**Background**

An institute for underwater archaeology surveys wrecks and sunken settlements from a small research ship. Divers can't work at most of its sites. It needs a small remotely operated underwater vehicle for search and light work, run by two people on deck.

**Goals**
- Work in sea water down to 300 m, sealed to IP68.
- Move ahead, astern, sideways, up and down, and turn on the spot. Hold its place head-on in a current of 0.75 m/s.
- Hover without effort: weight and lift in sea water within 20 N of each other.
- Show the pilot the site in darkness, at least 60 degrees above and below dead ahead, and find objects that murky water hides.
- Clear silt off a find.
- Rest on the seabed, take hold of a find at least 0.4 m ahead of the frame and bring up 2 kg. Typical finds are bars and vessel necks 30 to 75 mm thick.

**Constraints**
- The ship's tether is 14 mm thick and brings 500 V DC, 1,600 W and data. It may pull with 5 kN, anywhere from straight down to straight up at the stern.
- The crane hook is 40 mm thick. The lifting point must bear 1,400 N.
- Ready to dive, without tether: at most 1.9 m long, 0.85 m wide, 0.65 m high and 90 kg.
- The crew service it on board with hand tools.
- Two vehicles a year, at no more than 45,000 euros each for parts and work, without tether and surface unit.
- The maker is a small marine equipment workshop with general machining, sheet metal, welding, joinery, plastics and electronics benches. Foundries, moulders, printing bureaus, platers and marine component dealers supply the rest.

The designer's answer:

**What 300 m, the hook and the tether ask**

At 300 m the sea presses with 1,025 × 9.81 × 300 = 3.0 MPa. Everything dry must bear that, and every moving shaft that enters a dry space must seal against it. The tether's 5 kN is several times the vehicle's weight, so it gets its own path into the frame. In a 0.75 m/s current, a front of about 0.28 m² drags, at a coefficient of 1, with roughly ½ × 1,025 × 0.28 × 0.75² = 81 N, before the tether's own drag.

**Four thrusters, one motor pattern**

The brief asks for surge, yaw, sway and heave, which takes four thrusters at least. Four angled horizontal ones and a vertical one would do the same with five drives, and the price speaks against that. Two sit at the stern, 296 mm apart. One stands upright in the float and one lies across in the central fin.

A dry motor would put 30 bar across its shaft seal, and affordable face seals stop at 10. So each motor case is filled with oil. A sprung rolling diaphragm holds the oil slightly above sea pressure: 37 N of spring on a mean 50 mm circle gives 0.19 bar. The spring is wound from 316 wire, as 304 would rust sooner in the sea. Ten millimetres of stroke each way takes up about 19 ml of expansion.

A frameless motor of 1.25 N m drives the propeller directly. At 1,200 rpm a stern motor gives 157 W. An ideal ducted propeller of 180 mm would turn that into (4 × 1,025 × 0.0254 × 157²)^⅓ = 137 N; I expect about 100 N. The two 6001 bearings carry that easily. The silt pump uses the same motor, so five identical drives share one set of drawings and spares.

Propellers, ducts and pump casing are printed in PA12, as ten motors a year repay no mould. Printing asks for edges of about 0.9 mm, so the blades are trimmed ellipses. Without camber they push alike both ways.

**Blowing silt instead of sucking it**

A suction dredge would pass shells and grit through an impeller with a 2 mm tip gap. I blow strained water instead. The pump draws through 1.8 mm slots round its motor and sends the water down a 63.5 mm stainless pipe. The spout ends 10 mm above the skids' soles. Ending 47 mm below them would bring its jet nearer the silt, but on hard ground the vehicle would stand on it. It turns aside by hand before landing on deck.

**Four small hulls instead of one**

A single hull of about 200 mm would fill the middle, where pump and lateral thruster need water, and one leak would drown everything. Four tubes lie along the sides: two of 110 mm for power and motor drivers, two of 80 mm for control. They are turned from 6061-T6, anodised and painted. At the large tube's saddle grooves, 108 mm outside and 98 mm inside, the hoop stress is 2 × 3.0 × 54² / (54² − 49²) = 34 MPa, against a yield of about 240. A long tube with that 5 mm wall would buckle only at about 2 × 69,000 / 0.89 × (5/103)³ = 18 MPa.

The 500 V converter gives 48 V and 1,500 W. It and the drivers are screwed through their trays to open aluminium rings that spring against the tube's bore and carry heat to the sea. A zinc anode serves each housing, because plastic saddles insulate it from the frame.

**Plates, bars and a fin for the tether**

The frame is two laser-cut 6 mm side plates of 5052, joined by sawn bars. A welded tube frame would need a jig, and lugs for its fittings; here the laser places the holes.

The tether's grip ends in a shackle on an ear of the 12 mm fin. Pin pressure there is 5,000 / (8 × 12) = 52 MPa. With the tether pulling straight up, the fin levers over the beam ahead, and the transom sees 5 × 182/139 = 6.5 kN. That bends it to about 200 MPa at its screw holes. It is 40 mm high for this reason; at 20 mm the stress would be four times as much. The tether's plug lies slack beside the grip.

**Lifting without loading the foam**

A hoop of 12 mm stainless rod, 154 mm clear between its legs, takes the hook. Its eyes bear inward on the heads of their screws, so it works as an arch. Its lugs stand on an aluminium beam. They lie 50 mm aft of the beam's line, so 1,400 × 50/96 = 730 N goes through one M6 screw into the fin, and the rest to the side plates.

**Foam that the mass limit chooses**

Without its float the vehicle is about 31 kg too heavy in water. PVC foam of 250 kg/m³ lifts that with 41 l and weighs 10 kg. A syntactic foam of 500 kg/m³ would need 59 l and 30 kg, and take the vehicle to about 97 kg. The PVC crushes at 50 bar, against 30. Routing suits two flat layers: a slab on top and a block between the plates. Three stainless trim weights aft balance the arm.

**An arm with two powered motions**

The price rules out a third powered joint. Arm pitch is set on deck from level to 25 degrees down, by two M8 screws in a slotted post. With 10 kN of preload the clamp holds 10,000 × 0.15 × 0.032 = 48 N m. The payload asks 12 N m, and the arm itself perhaps 15. At 25 degrees, 668 mm of arm from a pivot 276 mm up brings the fingertips to the seabed.

A bought gear motor of 8 N m rolls the wrist 97 degrees each way. A 2 kg find held 150 mm off axis asks 3 N m, and the rest is for seal friction. The sea pushes the 42 mm wrist tube inward with 4.2 kN, which falls on one of its two angular contact bearings.

A second motor turns a 10 × 2 screw, whose rod closes two jaws through four links. The screw locks itself, so a power cut drops nothing. Each finger's vee hooks round a bar, and its flat tip takes small things.

**Eyes and light**

The bow camera tilts on a servo inside an acrylic dome, so it needs no shaft seal. Notches in float and deck clear its view. A second camera on the arm watches the jaws, and a scanning sonar finds what the water hides. Four 20 W lamps stand outboard at the bow. Their 14 mm windows rest on a shoulder that bears about 11 MPa at depth.

**Cables and order of assembly**

The tether's tail is potted into the power housing and meets the ship's part in the plug beside the grip, so no hull has a 500 V socket. Motor cables have in-line plugs tied where a hand reaches them, and a motor changes without opening a hull. In each housing, everything wired comes out with one cap and its tray.

Motors, housings, cameras and arm are built and tested on the bench. Then come the side plates with keel bars, large housings, pump, deck, stern thrusters, control housings, arm, fin and beams. Vertical thruster and lamps follow, then the float over four studs, the bail and the tether.

**Check against the brief**
- 300 m and IP68: met by calculation for tubes and foam; the whole vehicle, wrist bearings included, is still to be pressure tested.
- Movements: met by layout; going sideways also needs the stern pair, as the lateral propeller sits 185 mm aft of the middle. Current: to be tested; the 200 N ahead at standstill falls by about a quarter in the stream, and 150 N against 81 N leaves about 70 N. That is the drag of some 15 m of tether across the stream, so a sinker that holds the rest must be worked out.
- Hovering within 20 N: to be tested; estimated 6 N buoyant.
- View: the camera's tilt meets it, 75 degrees each way, but the sonar ahead and the nozzle pipe below hide parts of the picture to starboard. Light 60 degrees above dead ahead is missed, as the lamps aim 14 and 34 degrees down: it would leave the upper pair 60 + 14 = 74 degrees off axis, and a flat window passes none into water beyond about 48. That pair must aim upward, at an angle to be worked out from its beam, which costs light ahead, and must stand farther from the lower pair, or their tails would collide. Finding objects and clearing silt: to be tested.
- Resting on the seabed: met on level ground, with the vertical thruster pressing against the 6 N of lift and the arm set at 23 degrees or less, as at 25 the fingertips would touch first. A stone of more than 10 mm under the spout would still lift the bow.
- Reach: met, 400 mm asked and about 520 mm from the side plates to the vees at the steepest setting.
- 2 kg and 30 to 75 mm: to be tested; estimated grip at depth is 90 N shut and 45 N open.
- Power: to be tested. Five motors at full load take about 1,375 W at 80 percent efficiency, lamps 80 W, and the converter's loss uses up the rest. Nothing is left for arm, sonar and electronics, so the motor drivers need a common power limit, still to be set.
- Tether pull: to be tested. Straight up leaves the transom a thin margin, and a slanting pull bends it both ways. The worst slant must be worked out before release, and the transom made wider if it nears the yield.
- Hook: met for 40 mm; the hoop's crown has a 30 mm inner radius and stands 68 mm over the float when upright, about 50 mm as the vehicle hangs. The 1,400 N lift: to be tested.
- Size: met, 1.64 × 0.74 × 0.53 m with arm level and hoop upright, within 1.9 × 0.85 × 0.65 m.
- Mass: with oil, cables and foam it is about 77 kg, within 90; to be weighed.
- Service with hand tools: met for changing motors, propellers and lamps; an opened motor or housing also needs a vacuum pump. A hand-worked one must come with the vehicle; it isn't on the parts list yet, and is still to be tried on a motor.
- Cost: not costed; parts and work must be priced against the 45,000 euros. Shared motors, printed propellers and the hand-set arm serve it.

One weak spot can't stay: the vehicle hangs an estimated 31 to 35 degrees nose down on the hook, so it lands arm first and then tips onto its skids, near the crew's hands and feet. The hoop must move forward over the centre of gravity in air, to be worked out from the parts and checked by weighing. The beam must be reshaped to reach it while the vertical thruster stays in place, and the loads of both be worked out again.

Two more stay open. The spout must be turned before landing on deck: its mouth reaches about 270 mm ahead of the skids, so at 2 degrees nose down its 10 mm are used up. It needs a soft rubber end that yields to deck and stones. The float has paint but no hard skin; whether knocks on board call for one is still to be asked of the institute.

The model that follows still lacks three changes: hoop, lamps and spout must be altered before it is released.

design.py (build123d, millimetres) builds the pieces and their assembly, and ends with product, the parts list, where each made piece names the folder of its shop programs. Part 1 of 5:

FILE: design.py
"""Sofokl-1: a tethered search and work ROV with four thrusters, a silt pump and a gripper arm."""
import math
from functools import cache, partial

from build123d import *


# Heights count from the underside of the skids. The bow points to -x and the port side to -y.
HANG = 470

# Fasteners and seals
PORT = 11.11  # 7/16-20 UNF, the thread of underwater connectors and plugs
PITCH = {3: 0.5, 4: 0.7, 5: 0.8, 6: 1, 8: 1.25, 10: 2, PORT: 1.27}
TAP_DRILL = {3: 2.5, 4: 3.3, 5: 4.2, 6: 5, 8: 6.8, 10: 8, PORT: 9.9}
CLEAR = {3: 3.4, 4: 4.5, 5: 5.5, 6: 6.6, 8: 9}
GROOVE = {2: (1.55, 2.8), 3: (2.35, 4.1), 3.5: (2.75, 4.7)}  # O-ring cord: depth and width
RELIEF, RELIEF_TAPER = {2: 1.2, 3: 2, 3.5: 2}, 2.5  # by cord: a bore is so much wider at its screw holes, and the O-ring passes them without touching
LEAD = -0.5  # lead-in chamfer; in an outline a negative edge is a chamfer and a positive one a radius
PLAY = 0.06  # comes off a spigot's diameter
TIGHT = 0.02  # comes off the hole of a pressed pin, bush or bearing
SEAT = 0.01  # goes onto a bearing's journal, k5
SLIT = 2  # of a clamping collar
EDGE_BREAK = 0.3  # on the housings' grooves and, cut but not drawn, on side plates, skids and deck; smaller pieces are tumbled
WASHER = {4: (4.3, 9, 0.8), 5: (5.3, 10, 1), 6: (6.4, 12, 1.6), 8: (8.4, 16, 1.6), 10: (10.5, 20, 2)}  # ISO 7089
# Screws in tapped holes go in with medium threadlocker, which also keeps the sea out of the thread.
CONNECTOR_L, PENETRATOR_L, PORT_THREAD_L, PORT_BORE = 80, 30, 9, 8.2
INLINE, TIE_W = (30, 130), 7.6  # an in-line plug and socket, mated, and the tie that holds it
# Plastics insulate the housings and motors from the frame, so each has an anode; its screws have bare seats, and join tube and caps.
HULL_ANODE, SMALL_ANODE = (18, 10, 4, 6), (10, 6, 3, 4.5)  # diameter, height, the stud's thread and length

# Frame
PLATE_T, INSIDE = 6, 277  # side plate, and its inner face from the middle
OUTSIDE = INSIDE + PLATE_T
PLATE_H, STERN_X, FOOT_X, CORNER_R = 393, 475, -440, 60
RAKE = math.tan(math.radians(17))
POST_W, WINDOW_R = 31, 20
BOW_POST_X, MID_X, AFT_X, END_X = -325, 30, 315, 461  # the bow post is raked and measured at the upper bracket screw
LOW_SLOT, LOW_WINDOW, HIGH_WINDOW, HIGH_SLOT = (26, 57), (82, 183), (212, 312), (340, 365)
SKID_H, SKID_X, SKID_SCREWS = 26, (-447, 437), (-428, -105, 150, 424)
BAR_W, BAR_H, KEEL_Z, BEAM_Z = 30, 20, 13, 328
KEEL_X, BEAM_X = (-275, AFT_X), (-290, AFT_X)
TRANSOM_X, TRANSOM_H, TRANSOM_SCREW = 454, 40, 8
SPARE_HOLE_Z = 299  # in the end post
STUD_Y, WEIGHT_Y = 112, 225
WEIGHT = (30, 80, 45)  # sawn to the height that levels the vehicle in water
ROD_D, ROD_Z = 14, 65
ANGLE, ANGLE_T, ANGLE_W, ANGLE_HOLE = (30, 60), 8, 24, 19
BRACKET_X, BRACKET_Z = (-474, -320, MID_X, AFT_X, END_X), (178, 148)
ANODE, ANODE_Z, ANODE_X = (62, 30, 8), 69, (-292, MID_X, AFT_X)
ANODE_EDGE = 10  # from the block anode's hole to its lower edge, which lies 3 mm above the skid's sole
DECK_Z = 195
DECK_TOP = DECK_Z + PLATE_T
DECK_BOW, DECK_AFT, SHELF_Y, SHELF_END, STRIP_Y = -492, -335, 190, 75, 250
NOTCH_X, NOTCH_Y, TONGUE_X, TONGUE_Y = -365, 70, -255, 48
DECK_PLUGS, TIE_SLOT = [(-395, -110), (-365, 150)], (6, 10)  # the plugs of trunk and pump lie under the bow platform
FIN_T, FIN_Y, FIN_SCREW_X = 12, -30, 126

# Float
FLOAT_L, FLOAT_W, FLOAT_Z, FLOAT_TOP, FLOAT_EDGE = 900, 544, 396, 450, 12
FLOAT_FOAM = "closed-cell PVC buoyancy foam, 250 kg/m3, for 300 m, crushes at 50 bar"
FLOAT_NOTCH, FLOAT_HORN = 68, 238  # depth and half width of the bow notch
BLOCK_X, BLOCK_W, BLOCK_Z, BLOCK_NOTCH = (-415, 432), 540, 322, 62
BLOCK_OPENING = (-65, 402, 415)  # bow, stern and width: with this foam, oil and cables the vehicle weighs 77 kg, displaces 76 l, and is about 6 N buoyant at sea
WELL_X, WELL_D, BELL_D, BELL_R, WELL_RING = 40, 156, 228, 25, 204
SLEEVE_D, SLEEVE_WALL, STUD_L, NUT_POCKET, FLOAT_WASHER = 10, 1.5, 130, (20, 11), (18, 1.6)
BAIL_D, BAIL_X, BAIL_Z, BAIL_Y, BAIL_LEG, BAIL_LEAN = 12, 80, 415, 83, 41, 23
BAIL_FLAT, BAIL_EYE, BAIL_HOLE, BAIL_KNEE, BAIL_CROWN, BAIL_SLOPE = 26, 12, 8.5, 30, 36, 45
BAIL_THICK, BAIL_WIDE = 0.4 * BAIL_D, 1.96 * BAIL_D  # of a hammered eye
BAIL_STOP, BAIL_PIN, BAIL_PIN_S = 50, (8, 22), 11  # degrees aft, well past the 31 to 35 at which the vehicle hangs; the stop pin, and how far up the eye it bears
BAIL_STOPS = (round(BAIL_STOP - 2 * math.degrees(math.atan2(BAIL_PIN_S, (BAIL_WIDE + BAIL_PIN[0]) / 2)), 1), BAIL_STOP)
LUG, LUG_Y, LUG_H = (20, 15), 94, 89
LUG_NOTCH = [(60, 103.5), (120, 103.5), (140, 78), (140, 48), (60, 48)]  # keeps the foam off the bail from stop to stop

# The bought frameless motor
FRAMELESS_MOTOR_OD = 70  # stator's outer diameter
FRAMELESS_MOTOR_STACK = 18  # length of the lamination stack
FRAMELESS_MOTOR_LEN = 28  # stator's length over both end windings
FRAMELESS_MOTOR_GAP_D = 51  # stator's inner diameter
FRAMELESS_MOTOR_GAP = 0.6  # air gap between rotor and stator
FRAMELESS_MOTOR_BORE = 40  # rotor's bore
FRAMELESS_MOTOR_RIM = 2  # bare rim on the stack's end faces, outside the windings
FRAMELESS_MOTOR_SLOTS = 18  # stator slots
FRAMELESS_MOTOR_POLES = 20  # rotor poles
FRAMELESS_MOTOR_HALL = 3  # Hall sensors, hung from a board over the upper windings down to the rotor's magnets; 0 if none
FRAMELESS_MOTOR_BOARD = 2.5  # height that the sensor board adds at +z
FRAMELESS_MOTOR_WIRE = 1.8  # phase lead's outer diameter

# Thruster motors, along their shafts from the open end of the case
MOTOR_D, CASE_L, CASE_BORE, CASE_CONE, TAIL_D, TAIL_Z, TAIL_PCD = 80, 100, 72, 68, 52, 86, 38
STATOR_D, STATOR_L, STATOR_Z = FRAMELESS_MOTOR_OD, FRAMELESS_MOTOR_STACK, 40
ROTOR_BORE, ROTOR_L = FRAMELESS_MOTOR_BORE, FRAMELESS_MOTOR_STACK + 4
SHAFT_D, SHAFT_BEARING, NOSE_BEARING_Z, TAIL_BEARING_Z = 12, (12, 28, 8), 10, 66
BEARING_SHOULDER, BEARING_PLAY, WAVE_SPRING = 23, 0.02, (27.6, 23.4, 0.5, 1.5)  # the outer rings slide; the spring's outside, bore, strip and fitted height
SEAL_HEAD, SEAL_SEAT, SEAL_CUP = (22, 17), (23, 7), 0.2  # the face seal's turning head and its fixed seat: outside and fitted length; the oversize of the seat's rubber cup
SPIGOT_L, BULKHEAD_L, CHAMBER_D, DOME_THREAD, DOME_THREAD_L = 18, 46, 56, 68, 14
MOTOR_RING_Z, MOTOR_SCREW_Z, CABLE_PORT_Z, FILL_PORT_Z, PORT_SEAT, PORT_SPOT = 11, 5.5, -12, -35, 38, 21
OIL_HOLE, OIL_R, PHASES, HALL_LEAD = 6.5, 28.3, (150, 170, 190), 30  # the holes take the leads too, at these angles
DIAPHRAGM_T, DIAPHRAGM_WEB, DIAPHRAGM_FOLD, DIAPHRAGM_BORE, DIAPHRAGM_STROKE = 1.5, 0.8, 9, 54, 10  # the stroke is each way from the middle, where it is drawn
PISTON_D, PISTON_L, PISTON_WALL, PISTON_CROWN = 46, 14, 3, 2
SPRING_D, SPRING_WIRE, SPRING_COILS, SPRING_L, SPRING_FREE = 20, 1.6, 7, 30, 58
HUB_D, HUB_WEB, PROP_Z, PROP_L, PROP_BORE, PROP_PIN_Z, SHAFT_END = 62, 5, 111, 28, 10, 114, 152
PROP_HUB, BLADES, BLADE_TRIM = 44, 4, 0.96  # a blade's section is an ellipse cut to that share of its length, which leaves edges 0.9 thick or more
STERN_PROP, SMALL_PROP, PUMP_PROP = (180, 122), (150, 102), (100, 75)  # diameter and pitch
STERN_DUCT, STERN_DUCT_D, SMALL_DUCT, DUCT_WALL = (72, 162), 198, (82, 140), 6
EAR_R, EAR_T, STRUT_T = 91, 8, 6
STERN_AT, STERN_EAR_SCREWS, STERN_EAR_Y = (303, 148, 178), (88, 130), 267
LATERAL_AT = (185, 226)
PUMP_AT, PUMP_FOOT, PUMP_EAR_R = (-175, 41, 82), 71, 65
STRAINER_D, STRAINER_WALL, STRAINER_Z = 124, 4, (12, 78)
STRAINER_SLOTS, STRAINER_ROWS = (90, 1.8, 28), (16.5, 47.5)  # count round, width and length; where each row begins
CONE_L, SOCKET_L, PIPE_D, PIPE_WALL, SOCKET_D = 60, 25, 63.5, 1.5, 71
PIPE_LEAD, PIPE_LEAD_ANGLE, PIPE_LEAD_R = 2.5, 15, (0.2, 3)  # the pipe's lead-in for its O-ring, to ISO 3601-2, and the radii at its two edges
ELBOW_X, ELBOW_ANGLE, SPOUT_Z, WRAP_D, WRAP_L = -598, 50, 10, 69, 31  # the spout ends above the skids' soles, so that they land first
HANGER_X, HANGER_T, HANGER_WALL, HANGER_SCREWS = -416, 12, 8, (84, 124)

# Pressure housings: outside, bore, seal land, length, O-ring cord
LOW = (110, 98, 100, 470, 3.5)
HIGH = (80, 70, 72, 400, 3)
LOW_AT, HIGH_AT = (-262, 218, 108), (50, 228, 245)  # the connector end of each tube
CAP_FLANGE, CAP_SPIGOT, CAP_SCREW_Z, CAP_RINGS = 10, 29, 6, (12, 20)
LOW_PORTS = [(-30, 0), (0, 0), (30, 0), (-24, 25), (0, 32), (24, 25)]
HIGH_PORTS = [(-24, -2), (0, -2), (24, -2), (-13, 20), (13, 20)]
CAP_ANODE = (0, -26)
LOW_DOME_L, NOSE_D, NOSE_L = 78, 44, 62
SADDLE_T, SADDLE_FLOOR, LOW_SADDLE, HIGH_SADDLE, SLOT = 15, 4, 30, 22, (16, 6)
TENON = (20, 3.5)  # under each saddle, in a slot of its plate
STRAP_W, STRAP_T, STRAP_GROOVE, CLAMP_W, CLAMP_T = 12, 1, 1, 9, 0.6
CRADLE_X, CRADLE_T, CRADLE_W, CRADLE_L, CRADLE_H, CRADLE_SCREW, CRADLE_Z = (-165, 98), 4, 96, 104, 35, 23, 68
HIGH_STRAP_X, BAND_X = (-195, -125, -22), (-247, -232, -98, 168, 192)
# Trays: top face under the axis, width, length, flange width, flange's lower edge, screws
TRAY_T = 3
LOW_TRAY, HIGH_TRAY = (-20, 74, 405, 48, -41, (14, -34)), (-12, 62.6, 270, 34, -29, (9, -23))
MODULE, MODULE_FOOT, MODULE_HOLE, MODULE_Z = (56, 50, 20), 3, 33, (160, 214, 268, 322, 376)
FUSE_BOARD, FUSE_BOARD_Z, CONTROL_BOARD, CONTROL_BOARD_Z = (72, 92), 84, (56, 150), 130
BRIDGE_T, BRIDGE_HORN, BRIDGE_TIP, BRIDGE_TIGHT = 20, 3.8, 25, 0.08  # length, horns' thickness and height over the axis, oversize
BRIDGE_LEAD, BRIDGE_PIN = 1, (3, 8, 5.5)  # lead-in chamfer; the dowel's diameter, length and depth in the bridge
EARTH_AT, DESICCANT_Z = (36, -14), 70
DESICCANT, SMALL_DESICCANT = (30, 40, 8), (9, 18, 16)
PROBE, PROBE_GAP = (10, 14, 3), 2  # the leak probe, and its tip over the lowest line of the bore
BOARD_T, BOARD_EDGE, SPACER_L, SENSOR_Z, SENSOR_HOLE = 1.6, 4.5, 3, 235, 20
FUSE_IN, FUSE_OUT = (0, -38), [(u, 38) for u in (-22, -11, 0, 11, 22)]
CONTROL_PLUGS = [(-21, -48), (0, -66), (21, -48), (-10, -30), (10, -30)]
SENSOR_PLUG, LEAK_PLUG, SERVO_PLUG = (-9, 69), (-22, -30), (12.5, -52)

# Lamps and cameras
LAMP_L, LAMP_D, LAMP_REAR, LAMP_STEP, LAMP_HEAD, LAMP_THREAD = 134, 58, 48, 44, 110, 80
LAMP_BEZEL, LAMP_WINDOW, LED = (90, 28, 4, 62), (68, 14), (50, 40)  # bezel: outside, length, lip, opening
SPANNER_HOLE, SPANNER_AT = (3.5, 2), (200, 10)  # in a bezel's rim, for a hook spanner; where it ends up on the upper and the lower lamp
LAMP_GRIP, LAMP_FOOT, LAMP_COLLAR_W, LAMP_SCREW = 72, 35, 14, 20
LAMPS = [(-520, 372, 14), (-519, 282, 34)]  # x and z of each collar, degrees down
POD_L, POD_D, POD_BEZEL, POD_WINDOW, POD_CAMERA = 107, 30, (38, 19, 3, 18), (24, 10), (19, 50)
LAMP_ANODE_R, POD_ANODE = 17, (20, 13.9)  # on the lamp's back; station and seat on the pod's side
POD_RISE, POD_S, POD_BAND_S, STRUT_W, STRUT_SHEET, STRUT_FOOT = 129, 181, 219, 12, 4, 26
CAMERA_X, CAMERA_L, CAMERA_FLOOR, CAMERA_FLANGE, CAMERA_PCD = -260, 125, 14, (130, 12), 121
CAMERA_STRAP_X, CAMERA_PORT, TILT_Z = (-276, -345), 24, 128
CAMERA_VENT, CAMERA_PROBE, CAMERA_DESICCANT = (20, 28), (0, -39), (-34, 0)  # on the case's floor
DOME_R, DOME_WALL, DOME_FLANGE, GASKET_T, GASKET_SQUEEZE, DOME_RING_T = 50, 4, (112, 6), 3, 0.7, 12
DOME_GROOVE = (102, 3, 1.5)  # for a 2 mm O-ring: inside diameter, width, depth
SERVO, SERVO_NOSE, SERVO_TOP, SERVO_EAR, SERVO_HOLES = (40.5, 20, 36), 10, 14, (7.5, 2.5), (-34.3, 13.8)
HORN_X, HORN_HOLE, SERVO_FOOT, YOKE_R, YOKE_T, EYE, EYE_HOLE = 20, 7, (-13, 23), 21, 2, (32, 12), 10
SONAR_AT, SONAR_D, SONAR_NECK, SONAR_PCD, SONAR_SHEET = (-575, 100, 247), 74, 48, 62, 5
SONAR_RISER, SONAR_FOOT, SONAR_W, SONAR_SCREW = -478, 48, 44, (-445, 12)
SONAR_SPARE_HOLES = (74, 12)  # along and across the bracket, from the sonar's axis

# Arm: stations along it from the root of the thick tube
ARM_PIVOT, ARM_DIP, PIVOT_S, CLAMP_S, ARM_RANGE = (-454, -110, 276), 15, -62, -30, (-10, 15)
ARM_FOOT, ARM_COLLAR_W, ARM_POST_T, ARM_POST_X, ARM_POST_SCREWS = 36, 52, 16, (-490, -436), (-478, -448)
ARM_D, ARM_BORE, ARM_LAND, NECK_D = 60, 50, 52, 44
NECK_S, TUBE_S, ARM_SPIGOT = -80, (10, 211), 22
ROOT_PORT_S, ROOT_SEAT, ROOT_SPOT, PALM_ANODE_S = -1, 24, 19, 450  # the test port lies under the root and its anode to starboard
SMALL_PROBE, NOSE_PROBE, GUIDE_PROBE_S, ARM_DESICCANT = (4, 5), (20.5, 160), 390, (18, 230)  # places are radius and angle
ARM_NOSE_D, WALL_S, NOSE_SCREW_S, ARM_NOSE_END = 57, (176, 202), 197, 293
ROLL_MOTOR, GRIP_MOTOR = (36, 110, 22, 28, 8, 7, 20), (32, 80, 21, 26, 6, 5.4, 11)  # outside, length, pilot, screw circle, shaft, over the flat, shaft length
WRIST_BEARING, WRIST_BEARING_S, GLAND_S, GLAND_RING_S, GLAND_SCREW_S = (40, 52, 7), (230, 262), 269, 272, 287
ROTARY_SEAL, ROTARY_SEAL_S, WIPER, WIPER_S = (46.9, 2.2), (276.5, 281), (46, 2), 289.7  # grooves in the gland: floor and width
WRIST_D, WRIST_END = 42, 411
WRIST_BORE, MOTOR_ROOM, STUB, WRIST_WALL, WIRE_HOLE = 37, 35, (20, 200), (224, 234), 4.5
DRIVE_HUB, HUB_SPIGOT = (16, 180), (12, 215)  # diameter and end station of the hub's body and of its spigot
HUB_PILOT, HUB_RELIEF = 6, 8.5  # the broach goes right through the hub
SCREW_SOCKET, SCREW_PILOT = 9, (5.5, 15, -0.2)  # depth of the lead screw's blind D hole; its pilot's diameter, depth and offset from the axis
STOP_PIN, STOP_S, STOP_R, STOP_AT, STOP_SPREAD, STOP_DEPTH = (5, 30, 20), 208.5, 18.5, 315, 112.5, 11  # diameter and lengths of the cross pin and the two fixed ones
MARK, ARM_MARKS, WRIST_MARK = (2.8, 0.2), [(122, -30), (196, -50)], (352, -30)  # drill-point marks that the tubes are lined up by: station and angle
WRIST_POSE, WRIST_TURN = 30, round(STOP_SPREAD - math.degrees(math.asin(STOP_PIN[0] / STOP_R)), 1)
BLOCK_S, SCREW_BEARING, THRUST_BEARING, BLOCK_WEB, CLOCK_PIN = (326, 344), (10, 19, 5), (10, 18, 5.5), 2, (13, 135)
LEAD_SCREW_S, NUT_S, NUT_D, ROD_S, KEY_S, PUSH_D = (329, 370.5), (360, 394), 16, 384, 389, 10
MAGNET_S, SWITCH_R, WIRE_WAY, KEYWAY = 379, 9, (5, 3.5), (3.2, 12)
SWITCH_LEAD, PAD_PRESS = 3, 0.3  # a Hall switch trips that much before the magnet faces it; the rod's travel past shut, so that the pads press first
PALM_S, PALM_SCREW_S, PALM_D, FORK_S, FORK, FORK_GAP, FORK_DEPTH = 395, 405, 46, (428, 494), (28, 36), 15.4, 60
ROD_SEAL, ROD_SEAL_S = (10, 18, 5), 412
JAW_S, JAW_Y, JAW_T, JAW_NOSE, JAW_PIN, HEEL, HEEL_STEP, JAW_OPEN = 484, 9, 15, 48, 6, (-15, 14), -10, 26
LINK_L, LINK_T, LINK_R, LINK_PIN, TANG_T = 27, 2, 4.5, 4, 6
FINGER, FINGER_SCREWS, FINGER_SEAT, JAW_BACK, PAD_T, PAD_L = (22, 122), (30, 41), 2, 10, 2, 17
VEE_X, VEE_DEPTH, VEE_R, VEE_FLANKS, VEE_BACK, VEE_PAD = 83, 14, 6, (25, 36), 13, 13  # the outer flank is steeper than the jaw opens, so it always hooks
CROSS_S = JAW_S + HEEL[0] - math.sqrt(LINK_L ** 2 - (JAW_Y + HEEL[1]) ** 2)  # the rod's cross pin, jaws shut
HEEL_OPEN = Vector(HEEL).rotate(Axis.Z, JAW_OPEN)
STROKE = CROSS_S - (JAW_S + HEEL_OPEN.X - math.sqrt(LINK_L ** 2 - (JAW_Y + HEEL_OPEN.Y) ** 2))
SWITCH_S = (MAGNET_S + PAD_PRESS + SWITCH_LEAD, MAGNET_S - round(STROKE) - SWITCH_LEAD)  # shut and open

# Tether
TETHER_AT, TETHER_EAR, TETHER_HOLE = (497, 250), 16, 8.5  # the shackle's pin, in an ear of the fin
SHACKLE, SHACKLE_EYE = (8, 16, 32), (16, 9)  # bar and pin, jaw, inside length; an eye's diameter and thickness
TETHER_DIP, TETHER_KNEE, TETHER_FALL = 45, 280, 68  # degrees down from the shackle, as far as the bend, and degrees down beyond it
TETHER_END, TETHER_END_S, TETHER_TIES = (33, 160), 85, (20, 65)
TETHER_PLUG, TETHER_PLUG_S = (38, 172), 190  # from the bend
TETHER_D, TETHER_L, TETHER_POTTED = 14, 227, 20  # the rest of the tether belongs to the ship
ROPE_D, ROPE_EYE, ROPE_BEND = 6, 13, 100  # the cable grip's leg, and the radii of its eye and bends
GRIP_SLEEVE, GRIP_GAP = (18, 140), 40  # the grip's braid lies so far beyond the plug

X, Y, Z = Vector(1, 0, 0), Vector(0, 1, 0), Vector(0, 0, 1)
UP_FROM, DOWN_FROM = (Align.CENTER, Align.CENTER, Align.MIN), (Align.CENTER, Align.CENTER, Align.MAX)


def at(point, out=Z, across=None):
    """A place whose z points out of the work: holes and screws go in against it."""
    out = Vector(out)
    return Location(Plane(point, across or (X if abs(out.normalized().X) < 0.9 else Y), out))


def polar(r, angle):
    return r * math.cos(math.radians(angle)), r * math.sin(math.radians(angle))


def circle_of(d, z, count, first=0, out=Z):
    return [at((*polar(d / 2, first + 360 * k / count), z), out) for k in range(count)]


def radial(d, z, count, first=0):
    """Places round a tube of diameter d, for screws that point at its axis."""
    return [at((*polar(d / 2, a), z), polar(1, a), Z) for a in (first + 360 * k / count for k in range(count))]


def outline(corners, plane=Plane.XY):
    """A sketch through corners (x, y) or (x, y, edge)."""
    spots, ends = [Vector(c[0], c[1]) for c in corners], []
    for k, (corner, spot) in enumerate(zip(corners, spots)):
        edge = corner[2] if len(corner) > 2 else 0
        back, on = (spots[k - 1] - spot).normalized(), (spots[(k + 1) % len(spots)] - spot).normalized()
        half = math.radians(back.get_angle(on)) / 2
        setback = edge / math.tan(half) if edge > 0 else -edge
        crest = spot + (back + on).normalized() * (edge / math.sin(half) - edge) if edge > 0 else None
        ends.append((spot + back * setback, crest, spot + on * setback))
    with BuildSketch(plane) as sketch:
        with BuildLine():
            for k, (first, crest, last) in enumerate(ends):
                if (first - ends[k - 1][2]).length > 1e-6:
                    Line(ends[k - 1][2], first)
                if crest is not None:
                    ThreePointArc(first, crest, last)
                elif (last - first).length > 1e-6:
                    Line(first, last)
        make_face()
    return sketch.sketch


def section(steps):
    """The half section of a turned piece, through (diameter, z) or (diameter, z, edge)."""
    return outline([(s[0] / 2, *s[1:]) for s in steps], Plane.XZ)


def ring_groove(d, z, cord, inside=False):
    depth, width = GROOVE[cord]
    floor = math.floor(2 * d) / 2 + 2 * depth if inside else round(d) - 2 * depth
    return [(d, z), (floor, z), (floor, z + width), (d, z + width)]


def relief(land, cord, screw):
    """A bore's mouth whose screw holes lie so far in, as (diameter, depth): wide until past the holes, then a taper to the seal land."""
    wide, end = land + RELIEF[cord], screw + (2.2 if cord == 2 else 2.8)
    return [(wide + 0.8, 0), (wide, 0.8), (wide, end), (land, end + RELIEF_TAPER)]


def mouth(land, cord, screw, z=0, way=1):
    return [(d, z + way * depth) for d, depth in relief(land, cord, screw)]


def screw_seat(land, cord):
    return land + RELIEF[cord] - 0.1


def spigot_step(land, cord, screw, z=0, way=1):
    """The step of a spigot that fills that mouth and takes the screws, from its shoulder in."""
    wide, end = screw_seat(land, cord), relief(land, cord, screw)[2][1]
    return [(wide, z), (wide, z + way * end), (land - PLAY, z + way * (end + RELIEF[cord] / 2))]


def drill(places, d, depth, point=False):
    with Locations(*places):
        Cylinder(d / 2, depth, align=DOWN_FROM, mode=Mode.SUBTRACT)
    if point:
        with Locations(*[p * Pos(0, 0, -depth) * Rot(180, 0, 0) for p in places]):
            Cone(d / 2, 0, d / 2 / math.tan(math.radians(59)), align=UP_FROM, mode=Mode.SUBTRACT)


def tap(places, m, depth, through=False):
    drill(places, m, depth)
    if not through:
        drill(places, TAP_DRILL[m], depth + 2 * PITCH[m], point=True)


def countersink(places, m, depth):
    """For ISO 10642."""
    drill(places, CLEAR[m], depth)
    with Locations(*places):
        Cone(m / 2, 1.125 * m, 0.625 * m, align=DOWN_FROM, mode=Mode.SUBTRACT)


def tap_for(places, anode):
    tap(places, anode[2], anode[3] + 1.1)


def flat(spots, z):
    return [Pos(*spot, z) for spot in spots]


def pair(x, y):
    return [(x, -y), (x, y)]


def corners_of(x, y):
    return [(-x, -y), (x, -y), (x, y), (-x, y)]


# ---------------------------------------------------------------- frame and float

def nose_x(z):
    return FOOT_X - RAKE * z


def bow_post_x(z, side):
    return BOW_POST_X - RAKE * (z - BRACKET_Z[0]) + side * POST_W / 2


CRADLE_SCREWS = [(x + s * CRADLE_SCREW, CRADLE_Z) for x in CRADLE_X for s in (-1, 1)]
BRACKET_SCREWS = [(x, z) for x in BRACKET_X for z in BRACKET_Z]
FIN_TOP, FIN_FOOT = BEAM_Z - BAR_H / 2, KEEL_Z + BAR_H / 2
TRANSOM_Z = FIN_TOP + TRANSOM_H / 2
BEAM_SCREWS = [*((x, BEAM_Z) for x in (*BEAM_X, MID_X)), (TRANSOM_X, TRANSOM_Z)]
BAR_SCREWS = [*((x, KEEL_Z) for x in KEEL_X), *BEAM_SCREWS]


def make_side_plate():
    half, shoulder = POST_W / 2, HIGH_WINDOW[0]
    edges = {"nose": lambda z: nose_x(z) + POST_W, "bow-": lambda z: bow_post_x(z, -1), "bow+": lambda z: bow_post_x(z, 1), "mid-": lambda z: MID_X - half,
             "mid+": lambda z: MID_X + half, "aft-": lambda z: AFT_X - half, "aft+": lambda z: AFT_X + half, "end": lambda z: END_X - half}
    bays = [("nose", "bow-"), ("bow+", "mid-"), ("mid+", "aft-"), ("aft+", "end")]
    rows = [(LOW_SLOT, bays, 12), (LOW_WINDOW, bays[:3], WINDOW_R), (HIGH_WINDOW, bays[1:3], WINDOW_R), ((LOW_WINDOW[0], HIGH_WINDOW[1]), bays[3:], WINDOW_R), (HIGH_SLOT, bays[1:], 12)]
    with BuildPart() as plate:
        extrude(outline([(FOOT_X, 0, 20), (STERN_X, 0, CORNER_R), (STERN_X, PLATE_H, CORNER_R), (bow_post_x(PLATE_H, -1), PLATE_H, 40),
                         (bow_post_x(shoulder, -1), shoulder, 12), (nose_x(shoulder), shoulder, 12)]), PLATE_T, Z)
        for (low, high), row, r in rows:
            for front, back in row:
                extrude(outline([(edges[front](low), low, r), (edges[back](low), low, r), (edges[back](high), high, r), (edges[front](high), high, r)]), PLATE_T, Z, mode=Mode.SUBTRACT)
        drill(flat(BAR_SCREWS, PLATE_T), CLEAR[8], PLATE_T)
        drill(flat([*BRACKET_SCREWS, *CRADLE_SCREWS, (END_X, ROD_Z), (END_X, SPARE_HOLE_Z)], PLATE_T), CLEAR[6], PLATE_T)
        tap(flat([*((x, KEEL_Z) for x in SKID_SCREWS), *((x, ANODE_Z) for x in ANODE_X)], PLATE_T), 6, PLATE_T, through=True)  # the bare threads join the anodes to the plate
    return plate.part


def make_skid():
    with BuildPart() as skid:
        extrude(outline([(FOOT_X, 0, 10), (SKID_X[1], 0, 16), (SKID_X[1], SKID_H, 4), (SKID_X[0], SKID_H, 3)]), PLATE_T, Z)
        drill(flat([(x, KEEL_Z) for x in SKID_SCREWS], PLATE_T), CLEAR[6], PLATE_T)
        drill(flat([(x, KEEL_Z) for x in KEEL_X], PLATE_T), CLEAR[8], PLATE_T)
    return skid.part


def bar_ends(x=0):
    return [at((x, s * INSIDE, 0), Y * s) for s in (-1, 1)]


def make_cross_bar():
    """Two lie at the keel and two, turned over, under the float."""
    with BuildPart() as bar:
        Box(BAR_W, 2 * INSIDE, BAR_H)
        tap(bar_ends(), 8, 24)
        tap(flat([*pair(0, STUD_Y), *pair(0, WEIGHT_Y)], BAR_H / 2), 6, BAR_H, through=True)
        countersink([at((0, FIN_Y, -BAR_H / 2), -Z)], 6, BAR_H)
    return bar.part


TRANSOM_SCREWS = [(s * TRANSOM_SCREW, FIN_Y) for s in (-1, 1)]


def make_transom():
    """Lies on the fin's tail, and takes the tether's pull up, down and aside to the side plates."""
    with BuildPart() as transom:
        Box(BAR_W, 2 * INSIDE, TRANSOM_H)
        tap(bar_ends(), 8, 24)
        drill(flat(TRANSOM_SCREWS, TRANSOM_H / 2), CLEAR[6], TRANSOM_H)
    return transom.part


def make_stern_rod():
    with BuildPart() as rod:
        Cylinder(ROD_D / 2, 2 * INSIDE, rotation=(90, 0, 0))
        tap(bar_ends(), 6, 14)
    return rod.part


def make_trim_weight():
    with BuildPart() as weight:
        Box(*WEIGHT, align=UP_FROM)
        drill([Pos(0, 0, WEIGHT[2])], CLEAR[6], WEIGHT[2])
    return weight.part


def make_deck_bracket():
    """A length of angle: x runs inboard and y down from the corner."""
    with BuildPart() as bracket:
        extrude(outline([(0, 0), (ANGLE[0], 0), (ANGLE[0], ANGLE_T), (ANGLE_T, ANGLE_T), (ANGLE_T, ANGLE[1]), (0, ANGLE[1])]), ANGLE_W / 2, Z, both=True)
        tap([at((0, DECK_Z - z, 0), -X) for z in BRACKET_Z], 6, ANGLE_T, through=True)
        tap([at((ANGLE_HOLE, 0, 0), -Y)], 6, ANGLE_T, through=True)
    return bracket.part


DECK_SCREWS = [spot for x in BRACKET_X for spot in pair(x, INSIDE - ANGLE_HOLE)]
EAR_SCREWS = [spot for z in STERN_EAR_SCREWS for spot in pair(STERN_AT[0] + z, STERN_EAR_Y)]
SONAR_SCREWS = [(SONAR_SCREW[0], SONAR_AT[1] + s * SONAR_SCREW[1]) for s in (-1, 1)]
MORTISE = (SADDLE_T + 0.6, TENON[0] + 0.6)
ARM_POST_Y = ARM_PIVOT[1] - ARM_FOOT - ARM_POST_T / 2


def make_deck():
    """The bow platform and both shelves, in one plate."""
    half = [(NOTCH_X, NOTCH_Y, 15), (DECK_BOW, NOTCH_Y, 10), (DECK_BOW, INSIDE, 6), (STERN_X - 2, INSIDE, 3), (STERN_X - 2, STRIP_Y, 3), (SHELF_END + 60, STRIP_Y, 30),
            (SHELF_END, SHELF_Y, 30), (DECK_AFT, SHELF_Y, 25), (DECK_AFT, TONGUE_Y, 20), (TONGUE_X, TONGUE_Y, 10)]
    slots = [(x, side * HIGH_AT[1] + s * (HIGH_SADDLE + SLOT[1] / 2)) for x in HIGH_STRAP_X for side in (-1, 1) for s in (-1, 1)]
    slots += [spot for x in CAMERA_STRAP_X for spot in pair(x, LOW_SADDLE + SLOT[1] / 2)]
    with BuildPart() as deck:
        extrude(outline(half + [(x, -y, r) for x, y, r in reversed(half)]), PLATE_T, Z)
        with BuildSketch():
            with Locations(*slots):
                RectangleRounded(*SLOT, 1)
            with Locations(*[spot for x in HIGH_STRAP_X for spot in pair(x, HIGH_AT[1])], *[(x, 0) for x in CAMERA_STRAP_X]):
                RectangleRounded(*MORTISE, 0.5)
            with Locations(*[(x + s * (INLINE[0] + TIE_SLOT[0]) / 2, y) for x, y in DECK_PLUGS for s in (-1, 1)]):
                RectangleRounded(*TIE_SLOT, 1)
        extrude(amount=PLATE_T, mode=Mode.SUBTRACT)
        drill(flat(DECK_SCREWS + [(HANGER_X, y) for y in HANGER_SCREWS], PLATE_T), CLEAR[6], PLATE_T)
        drill(flat([(x, ARM_POST_Y) for x in ARM_POST_SCREWS], PLATE_T), CLEAR[8], PLATE_T)
        tap(flat(EAR_SCREWS + SONAR_SCREWS, PLATE_T), 6, PLATE_T, through=True)
    return deck.part


def make_lifting_beam():
    """Carries the bail's lugs and the vertical thruster, and puts no load on the foam."""
    with BuildPart() as beam:
        with BuildSketch(Plane.XY.offset(-BAR_H / 2)) as plan:
            Circle(WELL_RING / 2)
            with Locations((MID_X - WELL_X, 0)):
                Rectangle(2 * BAR_H, 2 * INSIDE)
            with Locations(*pair(BAIL_X - WELL_X, LUG_Y)):
                Circle(14)
            fillet([v for v in plan.vertices() if abs(v.Y) < INSIDE - 1 and abs(v.Y) > 1 and abs(v.X - (BAIL_X - WELL_X + 14)) > 0.01], 8)
            Circle(WELL_D / 2, mode=Mode.SUBTRACT)
        extrude(amount=BAR_H)
        tap(bar_ends(MID_X - WELL_X), 8, 24)
        tap(circle_of(2 * EAR_R, BAR_H / 2, 4, 45), 5, BAR_H, through=True)
        drill(flat(pair(BAIL_X - WELL_X, LUG_Y), BAR_H / 2), CLEAR[8], BAR_H)
        countersink([Pos(FIN_SCREW_X - WELL_X, FIN_Y, BAR_H / 2)], 6, BAR_H)
    return beam.part


def make_fin():
    """Ties the stern bars together, and carries the lateral thruster. Its ear lets the tether's shackle swing from straight down to straight up."""
    front, chin, aft, tail = LATERAL_AT[0] - 97, LATERAL_AT[1] - 97, AFT_X + BAR_W / 2, TRANSOM_X + BAR_W / 2
    (x, z), belly, slope = TETHER_AT, 225, math.tan(math.radians(30))
    apex = x + TETHER_EAR / math.sin(math.atan(slope))
    with BuildPart() as fin:
        extrude(outline([(aft - BAR_W, FIN_FOOT), (aft, FIN_FOOT), (aft, belly, 25), (apex - (z - belly) / slope, belly, 25), (apex, z, TETHER_EAR), (tail, z + (apex - tail) * slope, 20), (tail, FIN_TOP),
                         (front, FIN_TOP, 12), (front, chin, 45), (aft - BAR_W, chin, 25)]), FIN_T, Z)
        drill([Pos(*LATERAL_AT, FIN_T)], WELL_D, FIN_T)
        drill([Pos(aft + 5, 272, FIN_T)], 50, FIN_T)
        tap([Pos(*LATERAL_AT) * p for p in circle_of(2 * EAR_R, FIN_T, 4, 45)], 5, FIN_T, through=True)
        drill([Pos(*TETHER_AT, FIN_T)], TETHER_HOLE, FIN_T)
        tap([at((AFT_X, FIN_FOOT, FIN_T / 2), -Y), *(at((u, FIN_TOP, FIN_T / 2), Y) for u in (FIN_SCREW_X, AFT_X, *(TRANSOM_X + u for u, _ in TRANSOM_SCREWS)))], 6, 17)
    return fin.part


STUDS = [spot for x in BEAM_X for spot in pair(x, STUD_Y)]


def lug_notch(side, z=0):
    return outline([(x, side * y, 9) for x, y in LUG_NOTCH], Plane.XY.offset(z))


def float_plan(bow, stern, width, notch, horn, z):
    with BuildSketch(Plane.XY.offset(z)) as plan:
        with BuildLine():
            Polyline((bow, horn), (bow, width / 2), (stern, width / 2), (stern, -width / 2), (bow, -width / 2), (bow, -horn))
            ThreePointArc((bow, -horn), (bow + notch, 0), (bow, horn))
        make_face()
        fillet(plan.vertices(), 15)
    return plan.sketch


BELL = section([(0, FLOAT_Z), (WELL_D, FLOAT_Z), (WELL_D, FLOAT_Z + 18, BELL_R), (BELL_D, FLOAT_TOP, BELL_R), (BELL_D + 40, FLOAT_TOP), (BELL_D + 40, FLOAT_TOP + 5), (0, FLOAT_TOP + 5)])


def make_float_slab():
    """The foam bears the depth by itself and takes up no water; its paint only guards it from sun and scuffs."""
    with BuildPart() as slab:
        extrude(float_plan(-FLOAT_L / 2, FLOAT_L / 2, FLOAT_W, FLOAT_NOTCH, FLOAT_HORN, FLOAT_Z), FLOAT_TOP - FLOAT_Z, Z)
        fillet(slab.faces().sort_by(Axis.Z)[-1].edges(), FLOAT_EDGE)
        revolve(Pos(WELL_X, 0) * BELL, Axis((WELL_X, 0, 0), Z), mode=Mode.SUBTRACT)
        for side in (-1, 1):
            extrude(lug_notch(side, FLOAT_Z), FLOAT_TOP - FLOAT_Z, Z, mode=Mode.SUBTRACT)
        drill(flat(STUDS, FLOAT_TOP), SLEEVE_D + 0.5, FLOAT_TOP - FLOAT_Z)
        drill(flat(STUDS, FLOAT_TOP), *NUT_POCKET)
    return slab.part


BEAM_TOP = BEAM_Z + BAR_H / 2
BEAM_GROOVES = [*((x, BAR_W + 2) for x in BEAM_X), (MID_X, 2 * BAR_H + 2)]


def make_float_block():
    bow, stern, width = BLOCK_OPENING
    with BuildPart() as block:
        extrude(float_plan(*BLOCK_X, BLOCK_W, BLOCK_NOTCH, FLOAT_HORN, BLOCK_Z), FLOAT_Z - BLOCK_Z, Z)
        with BuildSketch(Plane.XY.offset(BLOCK_Z)):
            with Locations(((bow + stern) / 2, 0)):
                RectangleRounded(stern - bow, width, 30)
        extrude(amount=FLOAT_Z - BLOCK_Z, mode=Mode.SUBTRACT)
        for x, wide in BEAM_GROOVES:
            with Locations((x, 0, BLOCK_Z)):
                Box(wide, BLOCK_W, BEAM_TOP - BLOCK_Z, align=UP_FROM, mode=Mode.SUBTRACT)
        drill(flat(STUDS[:2], FLOAT_Z), SLEEVE_D + 0.5, FLOAT_Z - BLOCK_Z)
    return block.part


def tube(d, bore, length, edge=0):
    with BuildPart() as piece:
        revolve(section([(bore, 0, edge), (d, 0, edge), (d, length, edge), (bore, length, edge)]), Axis.Z)
    return piece.part


SLEEVE_L = FLOAT_TOP - NUT_POCKET[1] - BEAM_TOP


def make_float_sleeve():
    return tube(SLEEVE_D, SLEEVE_D - 2 * SLEEVE_WALL, SLEEVE_L)


BAIL_PIN_AT = tuple(Vector((BAIL_WIDE + BAIL_PIN[0]) / 2, BAIL_PIN_S).rotate(Axis.Z, -BAIL_STOP))[:2]  # aft of the pivot and under it


def make_bail_lug():
    """y is up from its foot. Its stop pin meets the bail's eye both ways, before the bail can reach the foam."""
    half, pivot, (u, v) = LUG[0] / 2, BAIL_Z - BEAM_TOP, BAIL_PIN_AT
    aft, low = round(u + BAIL_PIN[0]), round(pivot + v)
    with BuildPart() as lug:
        extrude(outline([(-half, 0), (half, 0), (half, low - 24, 10), (aft, low - 6, 8), (aft, low + 4, 8), (half / 2, LUG_H, 8), (-half, LUG_H, 6)]), LUG[1] / 2, Z, both=True)
        tap([at((0, 0, 0), -Y)], 8, 20)
        tap([Pos(0, pivot, LUG[1] / 2)], 6, LUG[1], through=True)
        drill([Pos(u, pivot + v, LUG[1] / 2)], BAIL_PIN[0] - TIGHT, LUG[1])
    return lug.part


BAIL_FLANK = (BAIL_Y - BAIL_KNEE + (BAIL_KNEE - BAIL_CROWN) * math.cos(math.radians(BAIL_SLOPE))) / math.sin(math.radians(BAIL_SLOPE))


def make_bail():
    """A peaked hoop of cold-drawn rod with hammered eyes; y is its pivot. The eyes bear on the screws' heads, so that it carries as an arch."""
    thick, wide, neck = BAIL_THICK, BAIL_WIDE, BAIL_FLAT + 1.2 * BAIL_D - BAIL_EYE
    knee = BAIL_LEG - BAIL_EYE + BAIL_KNEE * math.tan(math.radians(BAIL_SLOPE / 2))
    peak = knee + BAIL_Y / math.tan(math.radians(BAIL_SLOPE))
    arch = outline([(-BAIL_Y, neck), (-BAIL_Y, knee, BAIL_KNEE), (0, peak, BAIL_CROWN), (BAIL_Y, knee, BAIL_KNEE), (BAIL_Y, neck)], Plane.YZ)
    with BuildPart() as bail:
        with BuildSketch(Plane((0, -BAIL_Y, neck))):
            Circle(BAIL_D / 2)
        sweep(path=Wire(arch.edges().sort_by(Axis.Z)[1:]))
        for y in (-BAIL_Y, BAIL_Y):
            with BuildSketch(Plane((0, y, -BAIL_EYE))):
                Rectangle(wide, thick)
            extrude(amount=BAIL_FLAT)
            with BuildSketch(Plane((0, y, BAIL_FLAT - BAIL_EYE))):
                Rectangle(wide, thick)
            with BuildSketch(Plane((0, y, neck))):
                Circle(BAIL_D / 2)
            loft()
        Cylinder(BAIL_HOLE / 2, 2 * BAIL_Y + BAIL_D, rotation=(90, 0, 0), mode=Mode.SUBTRACT)
    return bail.part


def make_cradle():
    """y runs inboard from the side plate, z up from the underside."""
    t = CRADLE_T
    with BuildPart() as cradle:
        extrude(outline([(0, 0, 2 * t), (CRADLE_L, 0), (CRADLE_L, t), (t, t, t), (t, CRADLE_H), (0, CRADLE_H)], Plane.YZ), CRADLE_W / 2, both=True)
        fillet(cradle.edges().filter_by(Axis.Z).group_by(Axis.Y)[-1] + cradle.edges().filter_by(Axis.Y).group_by(Axis.Z)[-1], 6)
        with BuildSketch():
            with Locations(*[(0, INSIDE - LOW_AT[1] + s * (LOW_SADDLE + SLOT[1] / 2)) for s in (-1, 1)]):
                RectangleRounded(*SLOT, 1)
            with Locations((0, INSIDE - LOW_AT[1])):
                RectangleRounded(*MORTISE, 0.5)
        extrude(amount=t, mode=Mode.SUBTRACT)
        drill([at((s * CRADLE_SCREW, 0, CRADLE_Z - CRADLE_FLOOR), -Y) for s in (-1, 1)], CLEAR[6], t)
    return cradle.part


CRADLE_FLOOR = LOW_AT[2] - LOW[0] / 2 - SADDLE_FLOOR - CRADLE_T


def saddle(d, half):
    """Lies in the housing's groove, and its tenon in the plate: the strap only has to hold the housing down."""
    with BuildPart() as piece:
        with BuildSketch(Plane.XY.offset(-SADDLE_T / 2)):
            with Locations((0, -d / 2 - SADDLE_FLOOR)):
                Rectangle(2 * half, d / 2, align=(Align.CENTER, Align.MIN))
                Rectangle(*TENON, align=(Align.CENTER, Align.MAX))
            Circle(d / 2 - STRAP_GROOVE, mode=Mode.SUBTRACT)
        extrude(amount=SADDLE_T)
    return piece.part


def make_large_saddle():
    return saddle(LOW[0], LOW_SADDLE)


def make_small_saddle():
    return saddle(HIGH[0], HIGH_SADDLE)


def pinch_spots(bore, wall, width):
    """The screws that draw a slit collar shut."""
    return [at((-9, -bore / 2 - wall - 5.5, z), -X) for z in ((0,) if width < 30 else (-width / 4, width / 4))]


def collar_plan(bore, wall, width, foot, foot_w):
    reach = bore / 2 + wall + 11
    with BuildSketch(Plane.XY.offset(-width / 2)) as plan:
        Circle(bore / 2 + wall)
        with Locations((foot / 2, 0)):
            Rectangle(foot, foot_w)
        with Locations((0, -reach / 2)):
            Rectangle(18, reach)
        fillet([v for v in plan.vertices() if abs(math.hypot(v.X, v.Y) - bore / 2 - wall) < 1e-4 and abs(v.Y) > 1], 6.5 if width > 30 else 4.5)
        fillet([v for v in plan.vertices() if abs(v.Y + reach) < 1e-4 or abs(v.X - foot) < 1e-4], 1)
    return plan.sketch


def collar(bore, wall, width, foot, foot_w, m, holes, depth):
    """A slit collar about z with its foot toward +x and its ears toward -y."""
    with BuildPart() as piece:
        extrude(collar_plan(bore, wall, width, foot, foot_w), width, Z)
        Cylinder(bore / 2, width, mode=Mode.SUBTRACT)
        with Locations((0, -bore / 2 - 10)):
            Box(SLIT, 22, width, mode=Mode.SUBTRACT)
        drill(pinch_spots(bore, wall, width), CLEAR[5], 9)
        tap(pinch_spots(bore, wall, width), 5, 18, through=True)
        tap([at((foot, y, z), X) for y, z in holes], m, depth or foot, through=not depth)
    return piece.part


LAMP_COLLAR = (LAMP_D, 5, LAMP_COLLAR_W, LAMP_FOOT, 2 * LAMP_SCREW + 10, 5, [(-LAMP_SCREW, 0), (LAMP_SCREW, 0)], 7)
ARM_COLLAR = (NECK_D, 8, ARM_COLLAR_W, ARM_FOOT, 30, 8, [(0, s * (CLAMP_S - PIVOT_S) / 2) for s in (-1, 1)], None)


def make_lamp_collar():
    return collar(*LAMP_COLLAR)


def make_arm_collar():
    return collar(*ARM_COLLAR)


LAMP_SCREWS = [tuple(Vector(x, z) + Vector(polar(s * LAMP_SCREW, 90 + dip)))[:2] for x, z, dip in LAMPS for s in (1, -1)]


def make_lamp_bracket():
    top, foot = LAMP_SCREWS[0][1] + 10, BRACKET_Z[1] - 12
    with BuildPart() as bracket:
        extrude(outline([(-483, foot, 8), (-461, foot, 8), (-461, 195, 20), (-497, 275, 30), (-505, 365, 20), (-515, top, 8), (-538, top, 8),
                         (-530, 340, 30), (-542, 296, 12), (-512, 245, 40)]), PLATE_T, Z)
        drill(flat([(BRACKET_X[0], z) for z in BRACKET_Z], PLATE_T), CLEAR[6], PLATE_T)
        drill(flat(LAMP_SCREWS, PLATE_T), CLEAR[5], PLATE_T)
    return bracket.part

def make_sonar_bracket():
    """About the sonar's axis, z up from the deck."""
    t, riser, high = SONAR_SHEET, SONAR_RISER - SONAR_AT[0], SONAR_AT[2] - DECK_TOP
    end, r = riser + SONAR_FOOT, SONAR_D / 2 + 4
    with BuildPart() as bracket:
        extrude(outline([(end, 0), (end, t), (riser + t, t, 1.5 * t), (riser + t, high + t, 2.5 * t), (-r - 1, high + t), (-r - 1, high), (riser, high, 1.5 * t), (riser, 0, 2.5 * t)], Plane.XZ), r + 1, both=True)
        with BuildSketch() as plan:
            Circle(r)
            Polygon((10, -r + 1.5), (riser - 20, -SONAR_W / 2), (end, -SONAR_W / 2), (end, SONAR_W / 2), (riser - 20, SONAR_W / 2), (10, r - 1.5), align=None)
            fillet(plan.vertices().group_by(Axis.X)[-1], 5)
        extrude(amount=high + t, mode=Mode.INTERSECT)
        drill([Pos(0, 0, high + t)], SONAR_NECK + 1, t)
        drill(circle_of(SONAR_PCD, high + t, 3), CLEAR[4], t)
        drill(flat(pair(*SONAR_SPARE_HOLES), high + t), CLEAR[6], t)
        drill(flat([(x - SONAR_AT[0], y - SONAR_AT[1]) for x, y in SONAR_SCREWS], t), CLEAR[6], t)
    return bracket.part


# ---------------------------------------------------------------- thrusters and silt pump

TAIL_BEARING_END = TAIL_BEARING_Z + SHAFT_BEARING[2]
SEAL_SEAT_Z = TAIL_BEARING_END + SEAL_HEAD[1]


def make_motor_case():
    bearing, stack_end = SHAFT_BEARING[1] + BEARING_PLAY, STATOR_Z + STATOR_L
    seat, floor = TAIL_BEARING_END + WAVE_SPRING[3], SEAL_SEAT_Z + SEAL_SEAT[1]
    with BuildPart() as case:
        revolve(section([(MOTOR_D, 0, LEAD), (MOTOR_D, CASE_CONE), (TAIL_D + 4, TAIL_Z - 2), (TAIL_D, TAIL_Z - 2), (TAIL_D, CASE_L, LEAD),
                         (SHAFT_D + 4, CASE_L, LEAD), (SHAFT_D + 4, floor), (SEAL_SEAT[0], floor), (SEAL_SEAT[0], SEAL_SEAT_Z - 1), (SEAL_SEAT[0] + 1, SEAL_SEAT_Z - 2.5), (SEAL_SEAT[0] + 1, seat), (bearing, seat),
                         (bearing, TAIL_BEARING_Z - 1, LEAD), (STATOR_D - 2, TAIL_BEARING_Z - 1), (STATOR_D - 2, stack_end), (STATOR_D + 0.05, stack_end),
                         (STATOR_D + 0.05, SPIGOT_L + 4), (CASE_BORE, SPIGOT_L + 2), *reversed(mouth(CASE_BORE, 3, MOTOR_SCREW_Z))]), Axis.Z)
        drill(radial(MOTOR_D, MOTOR_SCREW_Z, 3), CLEAR[4], 6)
        tap(circle_of(TAIL_PCD, CASE_L, 4, 45), 4, 9)
    return case.part


def motor_ports(r=PORT_SEAT):
    """For the cable, the fill valve and the relief valve."""
    return [at((s * r, 0, z), X * s) for s, z in ((1, CABLE_PORT_Z), (1, FILL_PORT_Z), (-1, FILL_PORT_Z))]


def motor_anode(r=PORT_SEAT + 0.5):
    return [at((-r, 0, CABLE_PORT_Z), -X)]


def make_motor_bulkhead():
    spigot, end, bearing = CASE_BORE - PLAY, -BULKHEAD_L - DOME_THREAD_L, SHAFT_BEARING[1] + BEARING_PLAY
    with BuildPart() as bulkhead:
        revolve(section([(CHAMBER_D, end, LEAD), (DOME_THREAD, end, -1), (DOME_THREAD, -BULKHEAD_L - 3), (DOME_THREAD - 2.4, -BULKHEAD_L - 3), (DOME_THREAD - 2.4, -BULKHEAD_L),
                         (MOTOR_D, -BULKHEAD_L, LEAD), (MOTOR_D, 0, LEAD), *spigot_step(CASE_BORE, 3, MOTOR_SCREW_Z), *ring_groove(spigot, MOTOR_RING_Z, 3), (spigot, SPIGOT_L, -0.8),
                         (bearing, SPIGOT_L, LEAD), (bearing, NOSE_BEARING_Z), (BEARING_SHOULDER, NOSE_BEARING_Z), (BEARING_SHOULDER, -2), (CHAMBER_D, -2)]), Axis.Z)  # M68 x 1.5 for the dome
        drill(flat([polar(OIL_R, a) for a in (*PHASES, HALL_LEAD, -60)], SPIGOT_L), OIL_HOLE, SPIGOT_L + 6, point=True)
        tap(radial(screw_seat(CASE_BORE, 3), MOTOR_SCREW_Z, 3), 4, 8.5)
        drill(motor_anode(MOTOR_D / 2), PORT_SPOT, MOTOR_D / 2 - PORT_SEAT - 0.5)
        tap_for(motor_anode(), HULL_ANODE)
        drill(motor_ports(MOTOR_D / 2), PORT_SPOT, MOTOR_D / 2 - PORT_SEAT)
        tap(motor_ports(), PORT, 14, through=True)
    return bulkhead.part


DOME_SEAT = -BULKHEAD_L - DOME_THREAD_L - DIAPHRAGM_T
SPRING_Z = DOME_SEAT - PISTON_CROWN - SPRING_L


def make_motor_dome():
    """The diaphragm rolls in its bore, and the piston lands on its step before the fold runs out."""
    tip, r, step = DOME_SEAT - MOTOR_D / 2, MOTOR_D / 2 - 4, DOME_SEAT - PISTON_L - DIAPHRAGM_STROKE
    with BuildPart() as dome:
        revolve(section([(4, tip), (MOTOR_D, tip, r), (MOTOR_D, -BULKHEAD_L, LEAD), (DOME_THREAD, -BULKHEAD_L), (DOME_THREAD, DOME_SEAT + 4), (DOME_THREAD + 0.6, DOME_SEAT + 4),
                         (DOME_THREAD + 0.6, DOME_SEAT), (DIAPHRAGM_BORE, DOME_SEAT, LEAD), (DIAPHRAGM_BORE, step), (SPRING_D + 2, step, LEAD),
                         (SPRING_D + 2, SPRING_Z), (4, SPRING_Z)]), Axis.Z)  # the sea reaches the diaphragm through the tip
    return dome.part


def make_diaphragm_spring():
    return tube(SPRING_D, SPRING_D - 2 * SPRING_WIRE, SPRING_L)


THRUST_Z = PROP_Z - WASHER[10][2]  # a washer spreads the propeller's thrust over the shoulder


def make_motor_shaft():
    rotor, collar_z, journal, land, land_z = STATOR_Z - 2, STATOR_Z - 2 + ROTOR_L, SHAFT_D + SEAT, SHAFT_D - 0.04, TAIL_BEARING_END
    seat, prop, thread_z = ROTOR_BORE - 0.04, PROP_BORE - PLAY, PROP_Z + PROP_L - 1
    with BuildPart() as shaft:
        revolve(section([(0, NOSE_BEARING_Z - 1), (journal, NOSE_BEARING_Z - 1, LEAD), (journal, SPIGOT_L), (16, SPIGOT_L), (16, rotor), (seat, rotor, LEAD), (seat, collar_z),
                         (ROTOR_BORE + 4, collar_z), (ROTOR_BORE + 4, collar_z + 3, LEAD), (16, collar_z + 3), (16, TAIL_BEARING_Z), (journal, TAIL_BEARING_Z), (journal, land_z), (land, land_z + 1),
                         (land, THRUST_Z - 1.5), (SHAFT_D - 0.6, THRUST_Z), (prop, THRUST_Z), (prop, thread_z - 2.5, LEAD), (6.2, thread_z - 2.5), (6.2, thread_z), (8, thread_z), (8, SHAFT_END, -0.9), (0, SHAFT_END)]), Axis.Z)
        drill([at((PROP_BORE / 2, 0, PROP_PIN_Z), X)], 3 - TIGHT, PROP_BORE)
    return shaft.part


def propeller(d, pitch, hand=1):
    """Four wide-tipped blades of even pitch, for running in a duct."""
    root, tip = PROP_HUB / 2 - 9, d / 2 + 1
    with BuildPart() as blade:
        for k in range(5):
            r = root + (tip - root) * k / 4
            angle = math.atan(pitch / (2 * math.pi * r))
            chord = min(0.85 * r + 12, 22 / math.sin(angle), 0.42 * d)
            with BuildSketch(Plane((r, 0, PROP_Z + PROP_L / 2), (0, math.cos(angle), hand * math.sin(angle)), X)):
                Ellipse(chord / 2, 3.2 - 0.4 * k)
                Rectangle(BLADE_TRIM * chord, chord, mode=Mode.INTERSECT)
        loft()
        Cylinder(d / 2, SHAFT_END, align=UP_FROM, mode=Mode.INTERSECT)
    with BuildPart() as prop:
        revolve(section([(0, PROP_Z), (PROP_HUB, PROP_Z, 1), (PROP_HUB - 6, PROP_Z + PROP_L, 3), (0, PROP_Z + PROP_L)]), Axis.Z)
        with PolarLocations(0, BLADES, 45):
            add(blade.part)
        drill([Pos(0, 0, PROP_Z + PROP_L)], PROP_BORE + 0.2, PROP_L)
        with Locations((0, 0, PROP_Z)):
            Box(25, 3.3, PROP_PIN_Z - PROP_Z + 2, align=UP_FROM, mode=Mode.SUBTRACT)  # takes the drive pin
    return prop.part


def make_right_propeller():
    return propeller(*STERN_PROP)


def make_left_propeller():
    return propeller(*STERN_PROP, hand=-1)


def make_small_propeller():
    return propeller(*SMALL_PROP)


def make_impeller():
    return propeller(*PUMP_PROP)


def spider(reach):
    """The cup that goes over a motor's tail, and four vanes out to the duct."""
    with BuildPart() as piece:
        revolve(section([(26, CASE_L), (TAIL_D + 0.4, CASE_L), (TAIL_D + 0.4, TAIL_Z, -0.8), (HUB_D, TAIL_Z, 2), (HUB_D, CASE_L + HUB_WEB, 3), (26, CASE_L + HUB_WEB)]), Axis.Z)
        for k in range(4):
            way = Vector(polar(1, 90 * k))
            with BuildSketch(Plane(way * (TAIL_D / 2 + 1.5) + Z * (TAIL_Z + 9.5), Z, way)):
                Ellipse(8, STRUT_T / 2)
            extrude(amount=reach - TAIL_D / 2 - 1.5)
        drill(circle_of(TAIL_PCD, CASE_L + HUB_WEB, 4, 45), CLEAR[4], HUB_WEB)
    return piece.part


def make_port_duct():
    """A Kort nozzle with an ear that lies on the shelf, toward -x; y is up."""
    (front, back), bore = STERN_DUCT, STERN_PROP[0] + 4
    shelf, out, inner = DECK_TOP - STERN_AT[2], STERN_AT[1] - INSIDE + 1, -STERN_DUCT_D / 2 - 3
    with BuildPart() as duct:
        ear = [(out, shelf, 1), (out, shelf + EAR_T, 2), (inner - 8, shelf + EAR_T, 3), (inner + 4, shelf + 40, 3), (-75, shelf + 40), (-85, shelf)]
        extrude(outline(ear, Plane.XY.offset(front + 5)), back - front - 22, Z)
        extrude(outline([(-82, 70, 1), (-82, 76, 1), (-55, 76), (-55, 70)], Plane.XY.offset(front + 5)), back - front - 22, Z)
        Cylinder(bore / 2 + 2, back, align=UP_FROM, mode=Mode.SUBTRACT)
        revolve(section([(bore + 5, front, 1.8), (STERN_DUCT_D, front, 1.8), (STERN_DUCT_D, front + 40, 200), (bore + 8, back, 1), (bore + 2, back, 1), (bore, back - 20, 100), (bore, front + 14, 30)]), Axis.Z)
        add(spider(bore / 2 + 2))
        drill([at((STERN_AT[1] - STERN_EAR_Y, shelf + EAR_T, z), Y) for z in STERN_EAR_SCREWS], CLEAR[6], EAR_T)
    return duct.part


def make_starboard_duct():
    with BuildPart() as duct:
        add(mirror(make_port_duct(), Plane.YZ, mode=Mode.PRIVATE))
    return duct.part


def ears(r, z, size, count, first):
    with BuildSketch(Plane.XY.offset(z)) as plan:
        with PolarLocations(r - 4, count, first):
            SlotCenterToCenter(8, size)
    return plan.sketch


def make_small_duct():
    (front, back), bore = SMALL_DUCT, SMALL_PROP[0] + 4
    with BuildPart() as duct:
        extrude(ears(EAR_R, front, 16, 4, 45), EAR_T)
        Cylinder(bore / 2 + 3, back, align=UP_FROM, mode=Mode.SUBTRACT)
        revolve(section([(bore, front, 2), (bore + 2 * DUCT_WALL, front), (bore + 2 * DUCT_WALL, back, 1), (bore, back, 2)]), Axis.Z)
        add(spider(bore / 2 + 2))
        drill(circle_of(2 * EAR_R, front + EAR_T, 4, 45), CLEAR[5], EAR_T)
    return duct.part
